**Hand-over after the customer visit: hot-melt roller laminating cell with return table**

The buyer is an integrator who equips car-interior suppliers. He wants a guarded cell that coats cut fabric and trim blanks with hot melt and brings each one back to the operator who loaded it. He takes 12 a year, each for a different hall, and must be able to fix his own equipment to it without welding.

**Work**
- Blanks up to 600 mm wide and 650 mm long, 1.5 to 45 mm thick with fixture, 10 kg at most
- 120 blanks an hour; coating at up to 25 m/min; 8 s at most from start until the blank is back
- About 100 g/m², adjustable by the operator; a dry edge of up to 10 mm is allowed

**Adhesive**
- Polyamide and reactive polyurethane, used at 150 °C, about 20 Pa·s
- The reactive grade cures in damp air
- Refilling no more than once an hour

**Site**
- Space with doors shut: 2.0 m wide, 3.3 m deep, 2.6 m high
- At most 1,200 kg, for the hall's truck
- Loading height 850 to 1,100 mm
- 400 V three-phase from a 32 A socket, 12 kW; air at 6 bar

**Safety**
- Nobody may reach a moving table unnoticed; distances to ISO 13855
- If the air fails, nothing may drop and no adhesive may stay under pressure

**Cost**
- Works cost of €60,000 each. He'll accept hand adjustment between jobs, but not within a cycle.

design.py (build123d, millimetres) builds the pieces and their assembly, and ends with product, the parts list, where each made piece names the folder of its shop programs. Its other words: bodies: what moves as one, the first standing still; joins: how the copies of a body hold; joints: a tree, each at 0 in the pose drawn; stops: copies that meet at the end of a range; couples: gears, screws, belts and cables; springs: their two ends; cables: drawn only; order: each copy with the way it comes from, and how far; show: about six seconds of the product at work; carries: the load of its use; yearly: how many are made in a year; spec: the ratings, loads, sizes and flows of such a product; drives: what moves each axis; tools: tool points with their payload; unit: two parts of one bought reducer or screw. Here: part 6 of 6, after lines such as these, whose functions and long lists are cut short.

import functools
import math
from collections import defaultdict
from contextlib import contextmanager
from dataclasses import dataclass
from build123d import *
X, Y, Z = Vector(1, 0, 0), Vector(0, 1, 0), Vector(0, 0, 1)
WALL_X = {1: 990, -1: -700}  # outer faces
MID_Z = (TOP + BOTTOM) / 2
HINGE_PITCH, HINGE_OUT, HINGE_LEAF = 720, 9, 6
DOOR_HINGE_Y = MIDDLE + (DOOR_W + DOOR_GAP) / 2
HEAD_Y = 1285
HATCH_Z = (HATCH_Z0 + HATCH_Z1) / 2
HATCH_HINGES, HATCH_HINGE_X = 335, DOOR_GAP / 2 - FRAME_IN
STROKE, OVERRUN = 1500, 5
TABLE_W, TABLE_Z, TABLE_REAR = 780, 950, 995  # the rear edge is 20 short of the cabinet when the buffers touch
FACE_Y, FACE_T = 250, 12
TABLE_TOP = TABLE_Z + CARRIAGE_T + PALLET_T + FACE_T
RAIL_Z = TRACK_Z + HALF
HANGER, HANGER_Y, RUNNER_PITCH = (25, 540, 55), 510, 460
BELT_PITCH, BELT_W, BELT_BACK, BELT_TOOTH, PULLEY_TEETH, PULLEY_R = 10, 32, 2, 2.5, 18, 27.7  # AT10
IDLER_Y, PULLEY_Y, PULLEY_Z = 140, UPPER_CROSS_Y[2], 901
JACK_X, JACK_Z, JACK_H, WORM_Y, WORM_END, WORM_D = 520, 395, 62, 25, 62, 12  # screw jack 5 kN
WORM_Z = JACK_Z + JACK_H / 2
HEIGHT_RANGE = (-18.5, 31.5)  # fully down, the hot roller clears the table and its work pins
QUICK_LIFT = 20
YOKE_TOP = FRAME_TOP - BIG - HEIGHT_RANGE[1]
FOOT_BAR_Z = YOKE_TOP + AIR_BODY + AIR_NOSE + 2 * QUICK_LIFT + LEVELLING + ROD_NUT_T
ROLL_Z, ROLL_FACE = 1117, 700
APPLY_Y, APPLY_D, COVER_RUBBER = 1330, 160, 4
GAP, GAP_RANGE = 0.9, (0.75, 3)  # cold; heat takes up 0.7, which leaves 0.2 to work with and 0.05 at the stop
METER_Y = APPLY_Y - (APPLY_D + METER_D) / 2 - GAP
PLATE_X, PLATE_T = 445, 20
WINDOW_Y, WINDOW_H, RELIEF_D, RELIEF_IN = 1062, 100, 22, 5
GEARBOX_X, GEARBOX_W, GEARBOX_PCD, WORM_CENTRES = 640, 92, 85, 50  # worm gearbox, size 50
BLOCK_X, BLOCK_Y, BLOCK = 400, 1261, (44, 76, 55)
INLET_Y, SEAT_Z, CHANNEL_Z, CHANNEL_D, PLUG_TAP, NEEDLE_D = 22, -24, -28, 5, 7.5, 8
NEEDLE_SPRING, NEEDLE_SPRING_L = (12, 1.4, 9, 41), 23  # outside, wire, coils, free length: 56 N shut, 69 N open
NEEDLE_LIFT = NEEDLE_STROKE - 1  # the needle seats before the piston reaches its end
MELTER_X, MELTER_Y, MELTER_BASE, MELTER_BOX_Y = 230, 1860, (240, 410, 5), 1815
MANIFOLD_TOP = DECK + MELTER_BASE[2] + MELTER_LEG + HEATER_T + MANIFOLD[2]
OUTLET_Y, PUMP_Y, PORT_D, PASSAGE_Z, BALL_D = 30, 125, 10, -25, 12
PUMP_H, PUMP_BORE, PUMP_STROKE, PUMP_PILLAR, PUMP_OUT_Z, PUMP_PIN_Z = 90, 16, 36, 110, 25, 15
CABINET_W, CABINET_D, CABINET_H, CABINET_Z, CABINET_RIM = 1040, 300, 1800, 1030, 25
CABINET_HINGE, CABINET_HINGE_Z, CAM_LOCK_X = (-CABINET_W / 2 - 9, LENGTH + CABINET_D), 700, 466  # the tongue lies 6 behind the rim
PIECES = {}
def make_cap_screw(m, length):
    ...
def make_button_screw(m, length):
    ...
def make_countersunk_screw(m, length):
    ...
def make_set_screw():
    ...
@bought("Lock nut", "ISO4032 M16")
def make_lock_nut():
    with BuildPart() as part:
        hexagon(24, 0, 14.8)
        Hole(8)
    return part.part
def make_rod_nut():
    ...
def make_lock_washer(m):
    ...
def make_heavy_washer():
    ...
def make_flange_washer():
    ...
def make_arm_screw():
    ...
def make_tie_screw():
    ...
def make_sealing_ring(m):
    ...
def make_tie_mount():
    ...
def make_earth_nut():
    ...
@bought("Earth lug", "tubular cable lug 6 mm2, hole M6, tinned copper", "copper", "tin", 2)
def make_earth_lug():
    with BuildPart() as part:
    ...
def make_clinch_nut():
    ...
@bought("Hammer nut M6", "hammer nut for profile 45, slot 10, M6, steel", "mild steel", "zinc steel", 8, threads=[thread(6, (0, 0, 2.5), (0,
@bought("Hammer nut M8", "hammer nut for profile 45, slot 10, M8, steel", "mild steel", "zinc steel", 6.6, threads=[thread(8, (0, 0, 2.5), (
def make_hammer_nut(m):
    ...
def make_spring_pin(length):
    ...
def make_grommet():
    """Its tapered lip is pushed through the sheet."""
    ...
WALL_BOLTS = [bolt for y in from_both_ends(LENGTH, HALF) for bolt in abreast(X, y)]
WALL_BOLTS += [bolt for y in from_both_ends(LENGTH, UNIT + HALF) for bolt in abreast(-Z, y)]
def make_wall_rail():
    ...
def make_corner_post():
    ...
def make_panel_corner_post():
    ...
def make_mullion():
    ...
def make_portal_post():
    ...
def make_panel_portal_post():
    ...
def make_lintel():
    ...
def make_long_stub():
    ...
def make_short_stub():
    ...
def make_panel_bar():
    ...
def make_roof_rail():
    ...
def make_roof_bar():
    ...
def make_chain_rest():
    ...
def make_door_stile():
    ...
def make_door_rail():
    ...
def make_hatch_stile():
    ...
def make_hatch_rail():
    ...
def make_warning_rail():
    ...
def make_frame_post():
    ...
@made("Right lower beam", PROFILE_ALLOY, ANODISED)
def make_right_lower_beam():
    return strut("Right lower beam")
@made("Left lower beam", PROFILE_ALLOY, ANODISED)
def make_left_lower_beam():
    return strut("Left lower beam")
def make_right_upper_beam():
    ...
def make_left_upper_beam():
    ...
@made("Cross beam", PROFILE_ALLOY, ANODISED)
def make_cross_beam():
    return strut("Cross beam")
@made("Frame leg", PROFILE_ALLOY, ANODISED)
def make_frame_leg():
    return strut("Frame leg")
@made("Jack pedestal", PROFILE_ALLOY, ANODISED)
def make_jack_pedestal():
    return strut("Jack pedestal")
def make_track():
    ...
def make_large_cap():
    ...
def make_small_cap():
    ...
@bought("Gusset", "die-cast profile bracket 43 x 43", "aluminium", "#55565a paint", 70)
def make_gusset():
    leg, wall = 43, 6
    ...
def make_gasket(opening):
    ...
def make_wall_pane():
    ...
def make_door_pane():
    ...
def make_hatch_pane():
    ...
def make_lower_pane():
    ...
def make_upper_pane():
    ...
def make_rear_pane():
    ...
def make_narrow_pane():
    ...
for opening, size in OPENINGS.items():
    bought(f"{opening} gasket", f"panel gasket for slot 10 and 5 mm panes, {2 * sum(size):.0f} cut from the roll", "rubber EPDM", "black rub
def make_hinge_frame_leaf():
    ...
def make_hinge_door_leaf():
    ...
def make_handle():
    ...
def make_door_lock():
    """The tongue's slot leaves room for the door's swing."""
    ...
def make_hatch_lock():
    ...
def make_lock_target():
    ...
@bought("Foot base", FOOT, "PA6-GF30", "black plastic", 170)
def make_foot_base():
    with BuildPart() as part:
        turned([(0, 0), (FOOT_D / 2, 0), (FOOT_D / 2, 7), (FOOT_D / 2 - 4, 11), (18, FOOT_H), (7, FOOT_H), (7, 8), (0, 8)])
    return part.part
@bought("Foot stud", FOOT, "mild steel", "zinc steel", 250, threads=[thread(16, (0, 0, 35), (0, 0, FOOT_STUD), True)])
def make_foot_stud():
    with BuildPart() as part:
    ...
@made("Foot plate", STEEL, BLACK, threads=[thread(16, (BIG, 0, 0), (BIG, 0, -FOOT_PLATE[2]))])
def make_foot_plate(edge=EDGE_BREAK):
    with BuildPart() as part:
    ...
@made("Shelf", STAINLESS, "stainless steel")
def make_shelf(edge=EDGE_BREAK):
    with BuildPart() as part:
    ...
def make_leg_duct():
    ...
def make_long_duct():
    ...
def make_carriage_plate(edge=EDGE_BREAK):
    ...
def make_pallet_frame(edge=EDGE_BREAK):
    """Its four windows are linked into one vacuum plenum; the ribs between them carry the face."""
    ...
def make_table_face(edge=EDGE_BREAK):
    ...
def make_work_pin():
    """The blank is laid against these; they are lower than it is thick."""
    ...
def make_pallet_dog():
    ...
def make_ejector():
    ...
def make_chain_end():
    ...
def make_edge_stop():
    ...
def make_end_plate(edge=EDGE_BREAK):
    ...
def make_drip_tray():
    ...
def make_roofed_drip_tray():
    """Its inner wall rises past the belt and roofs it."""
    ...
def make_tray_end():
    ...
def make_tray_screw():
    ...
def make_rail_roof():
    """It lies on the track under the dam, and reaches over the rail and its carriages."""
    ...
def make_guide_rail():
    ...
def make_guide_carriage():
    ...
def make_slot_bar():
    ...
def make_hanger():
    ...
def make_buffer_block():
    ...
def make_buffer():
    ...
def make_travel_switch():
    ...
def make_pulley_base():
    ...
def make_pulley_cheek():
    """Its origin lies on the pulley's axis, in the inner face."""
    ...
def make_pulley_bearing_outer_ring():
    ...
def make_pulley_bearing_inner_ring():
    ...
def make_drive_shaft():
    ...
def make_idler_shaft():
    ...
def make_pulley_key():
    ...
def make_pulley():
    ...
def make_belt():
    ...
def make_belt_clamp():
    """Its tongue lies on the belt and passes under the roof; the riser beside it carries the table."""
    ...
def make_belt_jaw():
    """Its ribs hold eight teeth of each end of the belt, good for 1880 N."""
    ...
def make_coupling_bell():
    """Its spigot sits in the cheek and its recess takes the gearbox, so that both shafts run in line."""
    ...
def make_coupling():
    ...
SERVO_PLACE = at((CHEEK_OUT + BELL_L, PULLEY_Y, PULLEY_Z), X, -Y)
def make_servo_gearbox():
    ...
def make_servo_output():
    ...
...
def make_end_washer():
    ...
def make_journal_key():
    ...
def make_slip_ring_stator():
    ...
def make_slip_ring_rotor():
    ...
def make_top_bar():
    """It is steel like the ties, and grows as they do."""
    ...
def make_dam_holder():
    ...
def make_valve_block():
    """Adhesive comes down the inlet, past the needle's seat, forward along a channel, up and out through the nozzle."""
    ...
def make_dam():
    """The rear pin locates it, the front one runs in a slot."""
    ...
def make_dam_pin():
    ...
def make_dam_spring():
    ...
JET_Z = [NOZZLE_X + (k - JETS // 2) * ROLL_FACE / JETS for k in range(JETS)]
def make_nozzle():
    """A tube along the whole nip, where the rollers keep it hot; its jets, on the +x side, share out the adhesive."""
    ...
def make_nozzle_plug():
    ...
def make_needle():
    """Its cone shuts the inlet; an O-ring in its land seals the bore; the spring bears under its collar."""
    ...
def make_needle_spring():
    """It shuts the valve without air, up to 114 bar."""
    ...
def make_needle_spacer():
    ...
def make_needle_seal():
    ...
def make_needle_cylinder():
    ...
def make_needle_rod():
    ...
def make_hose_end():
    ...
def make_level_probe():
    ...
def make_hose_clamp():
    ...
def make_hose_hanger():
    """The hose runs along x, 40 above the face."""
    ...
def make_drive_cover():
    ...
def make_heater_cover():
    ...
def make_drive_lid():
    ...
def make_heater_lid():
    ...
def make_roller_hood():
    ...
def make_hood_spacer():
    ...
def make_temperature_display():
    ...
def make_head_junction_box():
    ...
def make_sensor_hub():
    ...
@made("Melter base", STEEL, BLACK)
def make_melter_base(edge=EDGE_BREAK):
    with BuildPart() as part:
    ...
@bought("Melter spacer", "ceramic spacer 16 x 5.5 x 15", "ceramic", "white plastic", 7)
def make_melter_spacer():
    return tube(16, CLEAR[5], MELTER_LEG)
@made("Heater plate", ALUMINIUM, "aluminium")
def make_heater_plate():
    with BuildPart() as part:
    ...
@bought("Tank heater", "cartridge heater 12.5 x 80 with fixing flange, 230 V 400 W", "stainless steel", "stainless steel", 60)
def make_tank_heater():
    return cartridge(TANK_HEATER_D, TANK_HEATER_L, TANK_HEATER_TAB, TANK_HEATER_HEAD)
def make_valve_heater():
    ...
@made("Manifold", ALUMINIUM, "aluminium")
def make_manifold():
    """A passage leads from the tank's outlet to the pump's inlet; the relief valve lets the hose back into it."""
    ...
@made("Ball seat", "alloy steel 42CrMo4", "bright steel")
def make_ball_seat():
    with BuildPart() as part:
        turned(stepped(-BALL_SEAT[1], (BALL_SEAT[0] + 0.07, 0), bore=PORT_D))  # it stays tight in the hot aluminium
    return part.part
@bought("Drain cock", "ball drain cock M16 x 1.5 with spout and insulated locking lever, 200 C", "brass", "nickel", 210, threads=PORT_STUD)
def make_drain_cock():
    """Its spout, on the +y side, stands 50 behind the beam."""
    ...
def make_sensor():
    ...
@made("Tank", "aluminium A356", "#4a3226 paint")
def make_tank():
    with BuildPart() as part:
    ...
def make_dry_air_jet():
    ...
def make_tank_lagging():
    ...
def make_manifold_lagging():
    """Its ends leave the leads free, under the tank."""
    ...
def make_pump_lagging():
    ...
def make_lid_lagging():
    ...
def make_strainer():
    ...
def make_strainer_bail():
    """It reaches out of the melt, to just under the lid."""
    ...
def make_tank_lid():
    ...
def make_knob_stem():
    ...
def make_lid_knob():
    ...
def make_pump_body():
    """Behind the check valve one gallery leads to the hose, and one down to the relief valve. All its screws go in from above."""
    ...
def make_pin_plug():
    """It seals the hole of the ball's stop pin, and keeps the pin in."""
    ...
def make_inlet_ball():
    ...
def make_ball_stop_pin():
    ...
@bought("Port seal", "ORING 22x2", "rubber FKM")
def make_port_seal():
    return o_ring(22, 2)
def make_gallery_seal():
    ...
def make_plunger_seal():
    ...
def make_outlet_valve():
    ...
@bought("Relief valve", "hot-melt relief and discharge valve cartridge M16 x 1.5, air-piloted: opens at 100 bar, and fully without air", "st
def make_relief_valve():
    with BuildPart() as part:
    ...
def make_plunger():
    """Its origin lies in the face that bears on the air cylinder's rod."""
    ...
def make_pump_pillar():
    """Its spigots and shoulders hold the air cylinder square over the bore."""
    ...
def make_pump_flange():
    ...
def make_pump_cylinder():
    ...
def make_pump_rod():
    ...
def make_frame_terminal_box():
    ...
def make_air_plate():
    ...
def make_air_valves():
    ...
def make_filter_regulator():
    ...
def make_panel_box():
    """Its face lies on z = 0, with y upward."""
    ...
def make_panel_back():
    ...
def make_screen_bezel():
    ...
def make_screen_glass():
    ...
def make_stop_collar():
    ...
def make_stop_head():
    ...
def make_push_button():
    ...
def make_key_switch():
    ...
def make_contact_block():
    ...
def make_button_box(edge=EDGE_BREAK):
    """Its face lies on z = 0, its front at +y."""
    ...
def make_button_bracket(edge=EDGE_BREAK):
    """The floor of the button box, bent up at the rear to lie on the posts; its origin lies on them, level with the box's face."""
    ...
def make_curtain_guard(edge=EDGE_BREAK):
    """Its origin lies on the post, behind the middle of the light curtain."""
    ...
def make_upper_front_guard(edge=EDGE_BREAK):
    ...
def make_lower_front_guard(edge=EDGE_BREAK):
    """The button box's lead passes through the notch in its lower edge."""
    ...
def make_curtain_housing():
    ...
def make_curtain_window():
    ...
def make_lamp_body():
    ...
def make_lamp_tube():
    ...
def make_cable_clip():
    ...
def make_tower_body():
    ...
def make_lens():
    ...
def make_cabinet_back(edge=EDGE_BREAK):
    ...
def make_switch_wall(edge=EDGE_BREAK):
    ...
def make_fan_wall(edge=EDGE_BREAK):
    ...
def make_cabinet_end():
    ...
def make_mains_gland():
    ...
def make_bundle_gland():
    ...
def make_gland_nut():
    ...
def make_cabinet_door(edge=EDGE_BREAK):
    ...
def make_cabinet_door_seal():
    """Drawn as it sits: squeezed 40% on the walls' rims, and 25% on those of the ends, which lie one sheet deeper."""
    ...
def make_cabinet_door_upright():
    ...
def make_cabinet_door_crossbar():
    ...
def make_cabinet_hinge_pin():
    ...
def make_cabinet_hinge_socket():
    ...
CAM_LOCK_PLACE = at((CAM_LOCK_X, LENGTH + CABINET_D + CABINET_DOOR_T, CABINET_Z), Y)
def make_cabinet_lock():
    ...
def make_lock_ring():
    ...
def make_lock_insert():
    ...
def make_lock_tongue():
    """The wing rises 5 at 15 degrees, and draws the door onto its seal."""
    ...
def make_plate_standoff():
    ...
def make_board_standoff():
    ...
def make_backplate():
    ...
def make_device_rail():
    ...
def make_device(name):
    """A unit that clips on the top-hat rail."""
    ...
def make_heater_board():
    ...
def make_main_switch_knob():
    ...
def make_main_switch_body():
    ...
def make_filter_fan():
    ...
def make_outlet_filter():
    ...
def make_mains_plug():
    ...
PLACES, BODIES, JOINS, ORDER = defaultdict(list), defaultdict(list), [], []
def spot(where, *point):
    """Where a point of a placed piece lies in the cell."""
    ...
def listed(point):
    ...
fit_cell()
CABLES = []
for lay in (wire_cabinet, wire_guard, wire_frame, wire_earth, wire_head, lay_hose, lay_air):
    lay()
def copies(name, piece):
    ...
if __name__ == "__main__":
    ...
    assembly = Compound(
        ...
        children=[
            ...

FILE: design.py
            *copies("Gallery seal", make_gallery_seal()),  # Gallery seal
            *copies("Inlet ball", make_inlet_ball()),  # Inlet ball
            *copies("Pump body", make_pump_body()),  # Pump body
            *copies("Pump lagging", make_pump_lagging()),  # Pump lagging
            *copies("Ball stop pin", make_ball_stop_pin()),  # Ball stop pin
            *copies("Sealing ring M10", make_sealing_ring(10)),  # Sealing ring M10
            *copies("Pin plug", make_pin_plug()),  # Pin plug
            *copies("Outlet valve", make_outlet_valve()),  # Outlet valve
            *copies("Sealing ring M12", make_sealing_ring(12)),  # Sealing ring M12
            *copies("Hose end", make_hose_end()),  # Hose end
            *copies("Pump pillar", make_pump_pillar()),  # Pump pillar
            *copies("Pump cylinder", make_pump_cylinder()),  # Pump cylinder
            *copies("Pump rod", make_pump_rod()),  # Pump rod
            *copies("Pump flange", make_pump_flange()),  # Pump flange
            *copies("Plunger", make_plunger()),  # Plunger
            *copies("Plunger seal", make_plunger_seal()),  # Plunger seal
            *copies("Manifold lagging", make_manifold_lagging()),  # Manifold lagging
            *copies("Tank lagging", make_tank_lagging()),  # Tank lagging
            *copies("Dry air jet", make_dry_air_jet()),  # Dry air jet
            *copies("Strainer", make_strainer()),  # Strainer
            *copies("Strainer bail", make_strainer_bail()),  # Strainer bail
            *copies("Tank lid", make_tank_lid()),  # Tank lid
            *copies("Lid lagging", make_lid_lagging()),  # Lid lagging
            *copies("Knob stem", make_knob_stem()),  # Knob stem
            *copies("Lid knob", make_lid_knob()),  # Lid knob
            *copies("Frame terminal box", make_frame_terminal_box()),  # Frame terminal box
            *copies("Jack case", make_jack_case()),  # Jack case
            *copies("Jack worm", make_jack_worm()),  # Jack worm
            *copies("Jack spindle", make_jack_spindle()),  # Jack spindle
            *copies("Jack plate", make_jack_plate()),  # Jack plate
            *copies("Link shaft", make_link_shaft()),  # Link shaft
            *copies("Shaft support", make_shaft_support()),  # Shaft support
            *copies("Spring pin 4x20", make_spring_pin(20)),  # Spring pin 4x20
            *copies("Handwheel shaft", make_handwheel_shaft()),  # Handwheel shaft
            *copies("Height counter", make_height_counter()),  # Height counter
            *copies("Height counter hub", make_height_counter_hub()),  # Height counter hub
            *copies("Set screw", make_set_screw()),  # Set screw
            *copies("Handwheel", make_handwheel()),  # Handwheel
            *copies("Spring pin 4x30", make_spring_pin(30)),  # Spring pin 4x30
            *copies("Yoke", make_yoke()),  # Yoke
            *copies("Left upper beam", make_left_upper_beam()),  # Left upper beam
            *copies("Right upper beam", make_right_upper_beam()),  # Right upper beam
            *copies("Chain rest", make_chain_rest()),  # Chain rest
            *copies("Chain end", make_chain_end()),  # Chain end
            *copies("Air plate", make_air_plate()),  # Air plate
            *copies("Air valves", make_air_valves()),  # Air valves
            *copies("Filter regulator", make_filter_regulator()),  # Filter regulator
            *copies("Frame post", make_frame_post()),  # Frame post
            *copies("Large cap", make_large_cap()),  # Large cap
            *copies("Guide block", make_guide_block()),  # Guide block
            *copies("Column bush", make_column_bush()),  # Column bush
            *copies("Lift cylinder", make_lift_cylinder()),  # Lift cylinder
            *copies("Lift rod", make_lift_rod()),  # Lift rod
            *copies("Lift check valve", make_lift_check_valve()),  # Lift check valve
            *copies("Floating bush", make_floating_bush()),  # Floating bush
            *copies("Leg duct", make_leg_duct()),  # Leg duct
            *copies("Beam duct", make_long_duct()),  # Beam duct
            *copies("Track", make_track()),  # Track
            *copies("Slot bar", make_slot_bar()),  # Slot bar
            *copies("Guide rail", make_guide_rail()),  # Guide rail
            *copies("Guide carriage", make_guide_carriage()),  # Guide carriage
            *copies("Buffer block", make_buffer_block()),  # Buffer block
            *copies("Buffer", make_buffer()),  # Buffer
            *copies("Lock washer M8", make_lock_washer(8)),  # Lock washer M8
            *copies("Travel switch", make_travel_switch()),  # Travel switch
            *copies("Servo gearbox", make_servo_gearbox()),  # Servo gearbox
            *copies("Servo output", make_servo_output()),  # Servo output
            *copies("Servo stator", make_servo_stator()),  # Servo stator
            *copies("Servo rotor", make_servo_rotor()),  # Servo rotor
            *copies("Coupling", make_coupling()),  # Coupling
            *copies("Coupling bell", make_coupling_bell()),  # Coupling bell
            *copies("Pulley cheek", make_pulley_cheek()),  # Pulley cheek
            *copies("Pulley bearing outer ring", make_pulley_bearing_outer_ring()),  # Pulley bearing outer ring
            *copies("Pulley bearing inner ring", make_pulley_bearing_inner_ring()),  # Pulley bearing inner ring
            *copies("Drive shaft", make_drive_shaft()),  # Drive shaft
            *copies("Pulley key", make_pulley_key()),  # Pulley key
            *copies("Pulley", make_pulley()),  # Pulley
            *copies("Pulley base", make_pulley_base()),  # Pulley base
            *copies("Heavy washer", make_heavy_washer()),  # Heavy washer
            *copies("Idler shaft", make_idler_shaft()),  # Idler shaft
            *copies("End plate", make_end_plate()),  # End plate
            *copies("Belt", make_belt()),  # Belt
            *copies("Belt jaw", make_belt_jaw()),  # Belt jaw
            *copies("Belt clamp", make_belt_clamp()),  # Belt clamp
            *copies("Hanger", make_hanger()),  # Hanger
            *copies("Carriage plate", make_carriage_plate()),  # Carriage plate
            *copies("Ejector", make_ejector()),  # Ejector
            *copies("Pallet dog", make_pallet_dog()),  # Pallet dog
            *copies("Pallet frame", make_pallet_frame()),  # Pallet frame
            *copies("Table face", make_table_face()),  # Table face
            *copies("Work pin", make_work_pin()),  # Work pin
            *copies("Edge stop", make_edge_stop()),  # Edge stop
            *copies("Rail roof", make_rail_roof()),  # Rail roof
            *copies("Drip tray", make_drip_tray()),  # Drip tray
            *copies("Tray end", make_tray_end()),  # Tray end
            *copies("Tray screw", make_tray_screw()),  # Tray screw
            *copies("Roofed drip tray", make_roofed_drip_tray()),  # Roofed drip tray
            *copies("Rod nut", make_rod_nut()),  # Rod nut
            *copies("Application shell", make_application_shell()),  # Application shell
            *copies("Application spool", make_application_spool()),  # Application spool
            *copies("Application disc", make_application_disc()),  # Application disc
            *copies("Drive journal", make_drive_journal()),  # Drive journal
            *copies("Heater journal", make_heater_journal()),  # Heater journal
            *copies("Roller cover", make_roller_cover()),  # Roller cover
            *copies("Side plate", make_side_plate()),  # Side plate
            *copies("Bearing unit housing", make_bearing_unit_housing()),  # Bearing unit housing
            *copies("Bearing unit inner ring", make_bearing_unit_inner_ring()),  # Bearing unit inner ring
            *copies("Flange washer", make_flange_washer()),  # Flange washer
            *copies("Foot bar", make_foot_bar()),  # Foot bar
            *copies("Plate post", make_plate_post()),  # Plate post
            *copies("Column", make_column()),  # Column
            *copies("Long cover post", make_long_cover_post()),  # Long cover post
            *copies("Stand tie", make_stand_tie()),  # Stand tie
            *copies("Stripper bar", make_stripper_bar()),  # Stripper bar
            *copies("Stripper comb", make_stripper_comb()),  # Stripper comb
            *copies("Roller sensor", make_roller_sensor()),  # Roller sensor
            *copies("Roller sensor nut", make_roller_sensor_nut()),  # Roller sensor nut
            *copies("Bearing set screw", make_bearing_set_screw()),  # Bearing set screw
            *copies("Floating bearing unit housing", make_bearing_unit_housing()),  # Floating bearing unit housing
            *copies("Floating bearing unit inner ring", make_bearing_unit_inner_ring()),  # Floating bearing unit inner ring
            *copies("Short cover post", make_short_cover_post()),  # Short cover post
            *copies("Metering shell", make_metering_shell()),  # Metering shell
            *copies("Metering spool", make_metering_spool()),  # Metering spool
            *copies("Metering disc", make_metering_disc()),  # Metering disc
            *copies("Right gap slide", make_right_gap_slide()),  # Right gap slide
            *copies("Metering bearing outer ring", make_metering_bearing_outer_ring()),  # Metering bearing outer ring
            *copies("Metering bearing inner ring", make_metering_bearing_inner_ring()),  # Metering bearing inner ring
            *copies("Bore circlip", make_bore_circlip()),  # Bore circlip
            *copies("Slide post", make_slide_post()),  # Slide post
            *copies("Gap spring", make_gap_spring()),  # Gap spring
            *copies("Left gap slide", make_left_gap_slide()),  # Left gap slide
            *copies("Wave spring", make_wave_spring()),  # Wave spring
            *copies("Shaft circlip", make_shaft_circlip()),  # Shaft circlip
            *copies("Slide tie", make_slide_tie()),  # Slide tie
            *copies("Tie screw", make_tie_screw()),  # Tie screw
            *copies("Gap screw", make_gap_screw()),  # Gap screw
            *copies("Screw bridge", make_screw_bridge()),  # Screw bridge
            *copies("Gap knob", make_gap_knob()),  # Gap knob
            *copies("Gap lock", make_gap_lock()),  # Gap lock
            *copies("Top bar", make_top_bar()),  # Top bar
            *copies("Valve block", make_valve_block()),  # Valve block
            *copies("Nozzle", make_nozzle()),  # Nozzle
            *copies("Nozzle plug", make_nozzle_plug()),  # Nozzle plug
            *copies("Valve heater", make_valve_heater()),  # Valve heater
            *copies("Valve sensor", make_sensor()),  # Valve sensor
            *copies("Needle cylinder", make_needle_cylinder()),  # Needle cylinder
            *copies("Needle rod", make_needle_rod()),  # Needle rod
            *copies("Needle spring", make_needle_spring()),  # Needle spring
            *copies("Needle", make_needle()),  # Needle
            *copies("Needle seal", make_needle_seal()),  # Needle seal
            *copies("Needle spacer", make_needle_spacer()),  # Needle spacer
            *copies("Dam pin", make_dam_pin()),  # Dam pin
            *copies("Dam spring", make_dam_spring()),  # Dam spring
            *copies("Dam", make_dam()),  # Dam
            *copies("Dam holder", make_dam_holder()),  # Dam holder
            *copies("Journal key", make_journal_key()),  # Journal key
            *copies("Application gearbox", make_gearbox()),  # Application gearbox
            *copies("Application worm wheel", make_worm_wheel()),  # Application worm wheel
            *copies("Application stator", make_stator(encoder=True)),  # Application stator
            *copies("Application rotor", make_rotor()),  # Application rotor
            *copies("Torque arm", make_torque_arm()),  # Torque arm
            *copies("Slip ring stator", make_slip_ring_stator()),  # Slip ring stator
            *copies("Slip ring rotor", make_slip_ring_rotor()),  # Slip ring rotor
            *copies("Arm screw", make_arm_screw()),  # Arm screw
            *copies("End washer", make_end_washer()),  # End washer
            *copies("Lock washer M10", make_lock_washer(10)),  # Lock washer M10
            *copies("Heating rod", make_heating_rod()),  # Heating rod
            *copies("Metering gearbox", make_gearbox()),  # Metering gearbox
            *copies("Metering worm wheel", make_worm_wheel()),  # Metering worm wheel
            *copies("Metering stator", make_stator()),  # Metering stator
            *copies("Metering rotor", make_rotor()),  # Metering rotor
            *copies("Drive cover", make_drive_cover()),  # Drive cover
            *copies("Clinch nut", make_clinch_nut()),  # Clinch nut
            *copies("Head junction box", make_head_junction_box()),  # Head junction box
            *copies("Temperature display", make_temperature_display()),  # Temperature display
            *copies("Tie mount", make_tie_mount()),  # Tie mount
            *copies("Drive lid", make_drive_lid()),  # Drive lid
            *copies("Grommet", make_grommet()),  # Grommet
            *copies("Heater cover", make_heater_cover()),  # Heater cover
            *copies("Heater lid", make_heater_lid()),  # Heater lid
            *copies("Sensor hub", make_sensor_hub()),  # Sensor hub
            *copies("Hood spacer", make_hood_spacer()),  # Hood spacer
            *copies("Roller hood", make_roller_hood()),  # Roller hood
            *copies("Level probe", make_level_probe()),  # Level probe
            *copies("Lintel", make_lintel()),  # Lintel
            *copies("Panel portal post", make_panel_portal_post()),  # Panel portal post
            *copies("Long stub", make_long_stub()),  # Long stub
            *copies("Panel bar", make_panel_bar()),  # Panel bar
            *copies("Portal post", make_portal_post()),  # Portal post
            *copies("Short stub", make_short_stub()),  # Short stub
            *copies("Lower pane", make_lower_pane()),  # Lower pane
            *copies("Lower gasket", make_gasket("Lower")),  # Lower gasket
            *copies("Upper pane", make_upper_pane()),  # Upper pane
            *copies("Upper gasket", make_gasket("Upper")),  # Upper gasket
            *copies("Rear pane", make_rear_pane()),  # Rear pane
            *copies("Rear gasket", make_gasket("Rear")),  # Rear gasket
            *copies("Wall rail", make_wall_rail()),  # Wall rail
            *copies("Panel corner post", make_panel_corner_post()),  # Panel corner post
            *copies("Wall pane", make_wall_pane()),  # Wall pane
            *copies("Wall gasket", make_gasket("Wall")),  # Wall gasket
            *copies("Mullion", make_mullion()),  # Mullion
            *copies("Corner post", make_corner_post()),  # Corner post
            *copies("Roof rail", make_roof_rail()),  # Roof rail
            *copies("Small cap", make_small_cap()),  # Small cap
            *copies("Hose hanger", make_hose_hanger()),  # Hose hanger
            *copies("Door lock", make_door_lock()),  # Door lock
            *copies("Door stile", make_door_stile()),  # Door stile
            *copies("Door rail", make_door_rail()),  # Door rail
            *copies("Door pane", make_door_pane()),  # Door pane
            *copies("Door gasket", make_gasket("Door")),  # Door gasket
            *copies("Handle", make_handle()),  # Handle
            *copies("Lock target", make_lock_target()),  # Lock target
            *copies("Hinge frame leaf", make_hinge_frame_leaf()),  # Hinge frame leaf
            *copies("Hinge door leaf", make_hinge_door_leaf()),  # Hinge door leaf
            *copies("Narrow pane", make_narrow_pane()),  # Narrow pane
            *copies("Narrow gasket", make_gasket("Narrow")),  # Narrow gasket
            *copies("Roof bar", make_roof_bar()),  # Roof bar
            *copies("Lamp body", make_lamp_body()),  # Lamp body
            *copies("Lamp tube", make_lamp_tube()),  # Lamp tube
            *copies("Hatch lock", make_hatch_lock()),  # Hatch lock
            *copies("Hatch rail", make_hatch_rail()),  # Hatch rail
            *copies("Hatch stile", make_hatch_stile()),  # Hatch stile
            *copies("Hatch pane", make_hatch_pane()),  # Hatch pane
            *copies("Hatch gasket", make_gasket("Hatch")),  # Hatch gasket
            *copies("Warning rail", make_warning_rail()),  # Warning rail
            *copies("Upper front guard", make_upper_front_guard()),  # Upper front guard
            *copies("Lower front guard", make_lower_front_guard()),  # Lower front guard
            *copies("Panel box", make_panel_box()),  # Panel box
            *copies("Screen bezel", make_screen_bezel()),  # Screen bezel
            *copies("Screen glass", make_screen_glass()),  # Screen glass
            *copies("Stop collar", make_stop_collar()),  # Stop collar
            *copies("Stop head", make_stop_head()),  # Stop head
            *copies("Contact block", make_contact_block()),  # Contact block
            *copies("Key switch", make_key_switch()),  # Key switch
            *copies("Green button", make_push_button()),  # Green button
            *copies("Black button", make_push_button()),  # Black button
            *copies("Blue button", make_push_button()),  # Blue button
            *copies("Panel back", make_panel_back()),  # Panel back
            *copies("Button bracket", make_button_bracket()),  # Button bracket
            *copies("Button box", make_button_box()),  # Button box
            *copies("Curtain housing", make_curtain_housing()),  # Curtain housing
            *copies("Curtain window", make_curtain_window()),  # Curtain window
            *copies("Curtain guard", make_curtain_guard()),  # Curtain guard
            *copies("Cable clip", make_cable_clip()),  # Cable clip
            *copies("Green lens", make_lens()),  # Green lens
            *copies("White lens", make_lens()),  # White lens
            *copies("Amber lens", make_lens()),  # Amber lens
            *copies("Red lens", make_lens()),  # Red lens
            *copies("Tower body", make_tower_body()),  # Tower body
            *copies("Hose clamp", make_hose_clamp()),  # Hose clamp
            *copies("Cabinet back", make_cabinet_back()),  # Cabinet back
            *copies("Switch wall", make_switch_wall()),  # Switch wall
            *copies("Fan wall", make_fan_wall()),  # Fan wall
            *copies("Cabinet hinge pin", make_cabinet_hinge_pin()),  # Cabinet hinge pin
            *copies("Cabinet end", make_cabinet_end()),  # Cabinet end
            *copies("Bundle gland", make_bundle_gland()),  # Bundle gland
            *copies("Gland nut", make_gland_nut()),  # Gland nut
            *copies("Mains gland", make_mains_gland()),  # Mains gland
            *copies("Plate standoff", make_plate_standoff()),  # Plate standoff
            *copies("Earth nut", make_earth_nut()),  # Earth nut
            *copies("Backplate", make_backplate()),  # Backplate
            *copies("Board standoff", make_board_standoff()),  # Board standoff
            *copies("Device rail", make_device_rail()),  # Device rail
            *copies("Heater board", make_heater_board()),  # Heater board
            *copies("Breakers", make_device("Breakers")),  # Breakers
            *copies("Contactor", make_device("Contactor")),  # Contactor
            *copies("Power supply", make_device("Power supply")),  # Power supply
            *copies("Safety controller", make_device("Safety controller")),  # Safety controller
            *copies("PLC", make_device("PLC")),  # PLC
            *copies("Network switch", make_device("Network switch")),  # Network switch
            *copies("Servo drive", make_device("Servo drive")),  # Servo drive
            *copies("Inverter", make_device("Inverter")),  # Inverter
            *copies("Heater contactor", make_device("Heater contactor")),  # Heater contactor
            *copies("Heater relay", make_device("Heater relay")),  # Heater relay
            *copies("Terminals", make_device("Terminals")),  # Terminals
            *copies("Main switch knob", make_main_switch_knob()),  # Main switch knob
            *copies("Main switch body", make_main_switch_body()),  # Main switch body
            *copies("Filter fan", make_filter_fan()),  # Filter fan
            *copies("Outlet filter", make_outlet_filter()),  # Outlet filter
            *copies("Cabinet door", make_cabinet_door()),  # Cabinet door
            *copies("Cabinet door upright", make_cabinet_door_upright()),  # Cabinet door upright
            *copies("Cabinet door crossbar", make_cabinet_door_crossbar()),  # Cabinet door crossbar
            *copies("Cabinet hinge socket", make_cabinet_hinge_socket()),  # Cabinet hinge socket
            *copies("Cabinet door seal", make_cabinet_door_seal()),  # Cabinet door seal
            *copies("Cabinet lock", make_cabinet_lock()),  # Cabinet lock
            *copies("Lock insert", make_lock_insert()),  # Lock insert
            *copies("Lock ring", make_lock_ring()),  # Lock ring
            *copies("Lock tongue", make_lock_tongue()),  # Lock tongue
            *copies("Mains plug", make_mains_plug()),  # Mains plug
            *copies("Button screw M5x8", make_button_screw(5, 8)),  # Button screw M5x8
            *copies("Button screw M6x10", make_button_screw(6, 10)),  # Button screw M6x10
            *copies("Button screw M6x12", make_button_screw(6, 12)),  # Button screw M6x12
            *copies("Button screw M6x30", make_button_screw(6, 30)),  # Button screw M6x30
            *copies("Button screw M8x30", make_button_screw(8, 30)),  # Button screw M8x30
            *copies("Cap screw M3x8", make_cap_screw(3, 8)),  # Cap screw M3x8
            *copies("Cap screw M3x60", make_cap_screw(3, 60)),  # Cap screw M3x60
            *copies("Cap screw M4x8", make_cap_screw(4, 8)),  # Cap screw M4x8
            *copies("Cap screw M5x10", make_cap_screw(5, 10)),  # Cap screw M5x10
            *copies("Cap screw M5x16", make_cap_screw(5, 16)),  # Cap screw M5x16
            *copies("Cap screw M5x20", make_cap_screw(5, 20)),  # Cap screw M5x20
            *copies("Cap screw M5x25", make_cap_screw(5, 25)),  # Cap screw M5x25
            *copies("Cap screw M5x30", make_cap_screw(5, 30)),  # Cap screw M5x30
            *copies("Cap screw M6x10", make_cap_screw(6, 10)),  # Cap screw M6x10
            *copies("Cap screw M6x12", make_cap_screw(6, 12)),  # Cap screw M6x12
            *copies("Cap screw M6x16", make_cap_screw(6, 16)),  # Cap screw M6x16
            *copies("Cap screw M6x25", make_cap_screw(6, 25)),  # Cap screw M6x25
            *copies("Cap screw M6x30", make_cap_screw(6, 30)),  # Cap screw M6x30
            *copies("Cap screw M6x35", make_cap_screw(6, 35)),  # Cap screw M6x35
            *copies("Cap screw M6x45", make_cap_screw(6, 45)),  # Cap screw M6x45
            *copies("Cap screw M6x50", make_cap_screw(6, 50)),  # Cap screw M6x50
            *copies("Cap screw M6x60", make_cap_screw(6, 60)),  # Cap screw M6x60
            *copies("Cap screw M6x70", make_cap_screw(6, 70)),  # Cap screw M6x70
            *copies("Cap screw M6x90", make_cap_screw(6, 90)),  # Cap screw M6x90
            *copies("Cap screw M8x12", make_cap_screw(8, 12)),  # Cap screw M8x12
            *copies("Cap screw M8x16", make_cap_screw(8, 16)),  # Cap screw M8x16
            *copies("Cap screw M8x20", make_cap_screw(8, 20)),  # Cap screw M8x20
            *copies("Cap screw M8x25", make_cap_screw(8, 25)),  # Cap screw M8x25
            *copies("Cap screw M8x30", make_cap_screw(8, 30)),  # Cap screw M8x30
            *copies("Cap screw M8x35", make_cap_screw(8, 35)),  # Cap screw M8x35
            *copies("Cap screw M8x55", make_cap_screw(8, 55)),  # Cap screw M8x55
            *copies("Cap screw M8x65", make_cap_screw(8, 65)),  # Cap screw M8x65
            *copies("Cap screw M8x70", make_cap_screw(8, 70)),  # Cap screw M8x70
            *copies("Cap screw M8x90", make_cap_screw(8, 90)),  # Cap screw M8x90
            *copies("Cap screw M8x100", make_cap_screw(8, 100)),  # Cap screw M8x100
            *copies("Cap screw M8x110", make_cap_screw(8, 110)),  # Cap screw M8x110
            *copies("Cap screw M8x150", make_cap_screw(8, 150)),  # Cap screw M8x150
            *copies("Cap screw M10x25", make_cap_screw(10, 25)),  # Cap screw M10x25
            *copies("Cap screw M10x40", make_cap_screw(10, 40)),  # Cap screw M10x40
            *copies("Cap screw M10x60", make_cap_screw(10, 60)),  # Cap screw M10x60
            *copies("Cap screw M12x40", make_cap_screw(12, 40)),  # Cap screw M12x40
            *copies("Cap screw M14x35", make_cap_screw(14, 35)),  # Cap screw M14x35
            *copies("Countersunk screw M5x20", make_countersunk_screw(5, 20)),  # Countersunk screw M5x20
            *copies("Countersunk screw M5x35", make_countersunk_screw(5, 35)),  # Countersunk screw M5x35
            *copies("Countersunk screw M6x12", make_countersunk_screw(6, 12)),  # Countersunk screw M6x12
            *copies("Countersunk screw M6x20", make_countersunk_screw(6, 20)),  # Countersunk screw M6x20
            *copies("Countersunk screw M8x30", make_countersunk_screw(8, 30)),  # Countersunk screw M8x30
            *copies("Countersunk screw M8x45", make_countersunk_screw(8, 45)),  # Countersunk screw M8x45
            *copies("Countersunk screw M10x40", make_countersunk_screw(10, 40)),  # Countersunk screw M10x40
        ]
    )


def hinge(name, on, at, axis, span=None, moves=None, **more):
    return {"name": name, "type": "hinge", "on": on, "moves": moves or name, "at": listed(at), "axis": listed(axis), **({"range": span} if span else {}), **more}


def slide(name, on, at, axis, span, moves=None, **more):
    return {**hinge(name, on, at, axis, listed(span), moves, **more), "type": "slide"}


def stop(joint, at, *between):
    return {"joint": joint, "at": at, "between": list(between)}


def sprung(name, length, seat, far):
    """The copies of a coil spring, between the body that seats them and the one at their far end."""
    return [{"copy": f"{name}-{k + 1}", "from": [seat, listed(place.position)], "to": [far, listed(spot(place, 0, 0, length))]} for k, place in enumerate(PLACES[name])]


GAP_TRAVEL = listed([GAP - GAP_RANGE[1], GAP - GAP_RANGE[0]])
PULLEY_TURN = PULLEY_TEETH * BELT_PITCH
PASS_TURN = round(360 * STROKE / (math.pi * APPLY_D))  # the roller's face keeps pace with the table
MELT_BAR = 93  # the pump stalls here on 6 bar of air
SHEATH_HEAT = {"Heating rod": 220, "Tank heater": 200, "Valve heater": 200}  # for adhesive at 150 C
CREEP = 200  # the last of the return runs at a safely limited 250 mm/s

product = {
    "name": "Hot-melt roller laminating cell",
    "yearly": 12,
    "pieces": PIECES,
    "bodies": dict(BODIES),
    "joins": JOINS,

    "joints": [
        slide("table", "frame", (0, HANGER_Y, RAIL_Z), Y, [-OVERRUN, STROKE + OVERRUN]),
        hinge("drive pulley", "frame", (0, PULLEY_Y, PULLEY_Z), -X),
        hinge("idler", "frame", (0, IDLER_Y, PULLEY_Z), -X),
        hinge("servo rotor", "frame", spot(SERVO_PLACE, 0, 0, 135), -X),
        hinge("handwheel", "frame", (JACK_X, HEAD_Y + WORM_Y, WORM_Z), X, [360 * turns for turns in HEIGHT_RANGE], holds_by=["Jack worm-2", "Jack case-2"]),
        slide("height", "frame", (0, HEAD_Y, YOKE_TOP), Z, HEIGHT_RANGE, "yoke"),
        slide("quick lift", "yoke", (0, HEAD_Y, FOOT_BAR_Z), Z, [-QUICK_LIFT, 0], "head"),
        hinge("application roller", "head", (0, APPLY_Y, ROLL_Z), X),
        hinge("application rotor", "head", (GEARBOX_X, APPLY_Y + WORM_CENTRES, ROLL_Z), Z),
        hinge("right gap knob", "head", (PLATE_X, WINDOW_Y, ROLL_Z), -Y, [360 * travel for travel in GAP_TRAVEL], holds_by=["Gap lock-1", "Gap screw-1"]),
        slide("gap", "head", (0, METER_Y, ROLL_Z), Y, GAP_TRAVEL, "gap slides"),
        hinge("left gap knob", "head", (-PLATE_X, WINDOW_Y, ROLL_Z), -Y, holds_by=["Gap lock-2", "Gap screw-2"]),
        hinge("metering roller", "gap slides", (0, METER_Y, ROLL_Z), -X),
        hinge("metering rotor", "gap slides", (GEARBOX_X, METER_Y - WORM_CENTRES, ROLL_Z), Z),
        slide("needle", "head", (BLOCK_X, BLOCK_Y + INLET_Y, ROLL_Z), -Z, [0, NEEDLE_LIFT]),
        slide("pump", "frame", (MELTER_X, MELTER_Y + PUMP_Y, MANIFOLD_TOP + PUMP_H), -Z, [0, PUMP_STROKE], "plunger"),
        hinge("right door", "frame", (WALL_X[1] + HINGE_OUT, DOOR_HINGE_Y, MID_Z), Z, [0, 150], holds_by=["Door lock-1", "Lock target-1"]),
        hinge("left door", "frame", (WALL_X[-1] - HINGE_OUT, DOOR_HINGE_Y, MID_Z), -Z, [0, 150], holds_by=["Door lock-2", "Lock target-2"]),
        hinge("hatch", "frame", (HATCH_HINGE_X, -HINGE_OUT, HATCH_Z), -Z, [0, 150], holds_by=["Hatch lock-1", "Lock target-3"]),
        hinge("cabinet door", "frame", (*CABINET_HINGE, CABINET_Z), Z, [0, 210], after={"cabinet lock": 90}, lifts_off=True),
        hinge("cabinet lock", "cabinet door", CAM_LOCK_PLACE.position, Y, [0, 90], holds_by=["Cabinet lock-1", "Lock insert-1"]),
    ],
    "stops": [
        stop("table", -OVERRUN, "Hanger-1", "Buffer-1"),
        stop("table", STROKE + OVERRUN, "Hanger-1", "Buffer-2"),
        stop("height", HEIGHT_RANGE[0], "Jack spindle-1", "Jack case-1"),
        stop("height", HEIGHT_RANGE[1], "Yoke-1", "Right upper beam-1"),
        stop("quick lift", -QUICK_LIFT, "Lift rod-1", "Lift cylinder-1"),
        stop("quick lift", 0, "Lift rod-1", "Lift cylinder-1"),
        stop("gap", GAP_TRAVEL[0], "Right gap slide-1", "Gap screw-1"),
        stop("gap", GAP_TRAVEL[1], "Right gap slide-1", "Side plate-1"),
        stop("needle", 0, "Needle-1", "Valve block-1"),
        stop("needle", NEEDLE_LIFT, "Needle rod-1", "Needle cylinder-1"),
        stop("pump", 0, "Pump rod-1", "Pump cylinder-1"),
        stop("pump", PUMP_STROKE, "Pump rod-1", "Pump cylinder-1"),
    ],
    "couples": [
        {"follows": "drive pulley", "drive": "table", "ratio": 360 / PULLEY_TURN, "between": ["Pulley-1", "Belt jaw-1"], "belt": "Belt-1"},
        {"follows": "idler", "drive": "drive pulley", "ratio": 1, "between": ["Pulley-2", "Pulley-1"], "belt": "Belt-1"},
        {"follows": "servo rotor", "drive": "drive pulley", "ratio": 10, "between": ["Servo rotor-1", "Servo output-1"], "unit": True},
        {"follows": "height", "drive": "handwheel", "ratio": 1 / 360, "between": ["Jack spindle-2", "Jack worm-2"], "unit": True},
        {"follows": "application rotor", "drive": "application roller", "ratio": 30, "between": ["Application rotor-1", "Application worm wheel-1"], "unit": True},
        {"follows": "metering rotor", "drive": "metering roller", "ratio": 100, "between": ["Metering rotor-1", "Metering worm wheel-1"], "unit": True},
        {"follows": "gap", "drive": "right gap knob", "ratio": 1 / 360, "between": ["Right gap slide-1", "Gap screw-1"]},
        {"follows": "left gap knob", "drive": "gap", "ratio": 360, "between": ["Gap screw-2", "Left gap slide-1"]},
    ],
    "springs": sprung("Gap spring", GAP_SPRING_L, "gap slides", "head") + sprung("Needle spring", NEEDLE_SPRING_L, "head", "needle"),
    "drives": [
        {"joint": "table", "by": ["Servo stator-1", "Servo rotor-1"], "rated": 790, "peak": 1570, "speed": 833, "brake": True},  # the drive limits the peak to the coupling's 45 N m
        {"joint": "quick lift", "by": ["Lift cylinder-1", "Lift rod-1"], "rated": 3740, "peak": 3740, "speed": 100},
        {"joint": "application roller", "by": ["Application stator-1", "Application rotor-1"], "rated": 80, "peak": 120, "speed": 360},  # 30 m/min at 64 Hz; the rated torque holds to 50 Hz
        {"joint": "metering roller", "by": ["Metering stator-1", "Metering rotor-1"], "rated": 55, "peak": 80, "speed": 60},  # 10 rpm at 56 Hz
        {"joint": "needle", "by": ["Needle cylinder-1", "Needle rod-1"], "rated": 90, "peak": 120, "speed": 100},
        {"joint": "pump", "by": ["Pump cylinder-1", "Pump rod-1"], "rated": 1870, "peak": 1870, "speed": 60},
    ],
    "tools": [{"on": "Table face-1", "at": [0, (FACE_Y + TABLE_REAR) / 2, TABLE_TOP], "payload_kg": 10}],
    "carries": [{"on": ["Table face-1"], "newtons": 100}, {"on": ["Shelf-1"], "newtons": 100}],
    # Supply rails
    #   400 V 3N~, 25 A: mains plug, 18 mm cable, main switch, breakers with residual-current device
    #   400 V drives, 16 A: breakers, both safety contactors in series, servo drive and inverters
    #   230 V heaters: a breaker for each phase, heater contactor, a solid state relay for each zone (rollers 7.8 A each, tank 5.2 A, hose 2.2 A, valve 0.9 A)
    #   24 V, 10 A: power supply; safety controller, PLC, network switch, touch panel, heater board, brake, valves, sensors, tower, lamps, fan
    #   5 V, 0.05 A: the heater board's own regulator
    #   earth: terminal strip and rail; a wire and screw each for cabinet and door, and by the boxes for frame, melter and head
    #   air, 6 bar: the shop's 10 mm line and filter regulator; lift, ejector and dry air ahead of the dump valve; pump, needle and relief pilot behind it
    # Driver or input, and cable; what goes to the head passes the frame box, the 36 mm conduit and the head box
    #   table servo, 13 A peak, with its brake, 0.5 A, and encoder: servo drive and its safe brake output, orange 10 and 7 mm leads
    #   application and metering motors: an inverter and a screened 9 mm cable each
    #   application encoder: its inverter's encoder input, which slaves the roller to the table; screened pairs of the 8 mm cable, 6 mm lead
    #   heaters: their relays, 13 mm cable; 8 mm leads to the slip rings, 7 mm to the hose, 4 mm to rods, valve and tank
    #   their Pt1000: heater board, screened pairs of the 8 mm cable; their cut-outs: in series with the heater contactor's coil, 10 mm cable
    #   infrared sensor: analog input of the PLC, which trims the application roller's core to hold its face; 8 mm cable, 4 mm lead
    #   air valves for quick lift, pump, needle and ejector: PLC outputs; dump valve: safety controller; 10 mm cable, 7 mm lead
    #   reed switches of the right lift cylinder and the pump: PLC inputs, the same cable, 4 mm leads; the count of strokes calls for a refill
    #   safe stop of the three drives and the coils of the three contactors: safety controller, 3 and 4 mm leads
    #   three travel switches: PLC inputs, 4 mm leads; level probe: PLC input, 5 mm leads by the sensor hub and the head box
    #   both stop buttons, key switch and push buttons: safety controller and PLC, 8 mm panel cable and 5 mm button box lead
    #   light curtain, door and hatch locks: safety controller, 8 and 5 mm leads
    #   signal tower: PLC outputs, 5 mm lead; lamps: power supply, 5 mm leads; fan: 24 V terminals, 4 mm lead
    # Stops
    #   Curtain: the servo brakes the table under power, then its brake holds and its torque goes off; the head rises. From the creep this takes 40 ms
    #   Stop button or door: the same braking, and 0.1 s later safe torque off of all drives, all three contactors and the dump valve.
    #   Without air the needle's spring shuts it, the relief valve lets the hose back into the tank, and the check valves hold the head.
    #   Springs keep the door and hatch locks shut; the safety controller's timer lets them open only once the rollers stand.
    "cables": CABLES,
    "order": ORDER,
    "show": [
        {"move": {"needle": NEEDLE_LIFT, "pump": PUMP_STROKE, "quick lift": -QUICK_LIFT, "application roller": 200, "metering roller": 35}, "seconds": 0.6},
        {"move": {"table": STROKE, "application roller": 200 + PASS_TURN, "metering roller": 200, "pump": 0}, "seconds": 3},
        {"move": {"needle": 0, "quick lift": 0, "application roller": 340 + PASS_TURN, "metering roller": 220}, "seconds": 0.4},
        {"move": {"table": CREEP, "application roller": 940 + PASS_TURN, "metering roller": 315}, "seconds": 1.8},
        {"move": {"table": 0, "application roller": 1240 + PASS_TURN, "metering roller": 360}, "seconds": 0.9, "steady": True},
        {"move": {"handwheel": 720, "right gap knob": -180}, "seconds": 1},
    ],
    "spec": {
        "grams": 1030000,
        "volts": 400,
        "watts": 12000,  # the connection's rating; heaters, motors and controls add up to 7.5 kW
        "hot": {f"{name}-{k + 1}": heat for name, heat in SHEATH_HEAT.items() for k in range(len(PLACES[name]))},
        "flows": [{"of": "hot-melt adhesive", "bar": MELT_BAR, "in": listed(spot(PLACES["Valve block"][0], 0, INLET_Y, -10)), "out": listed(spot(PLACES["Nozzle"][0], 0, 0, JET_Z[-1])), "open": {"needle": NEEDLE_LIFT}, "shut": {"needle": 0}, "bore": 2}],
        "loads": [{"in": copy, "bar": MELT_BAR} for copy in ("Pump body-1", "Valve block-1")],
    },
}
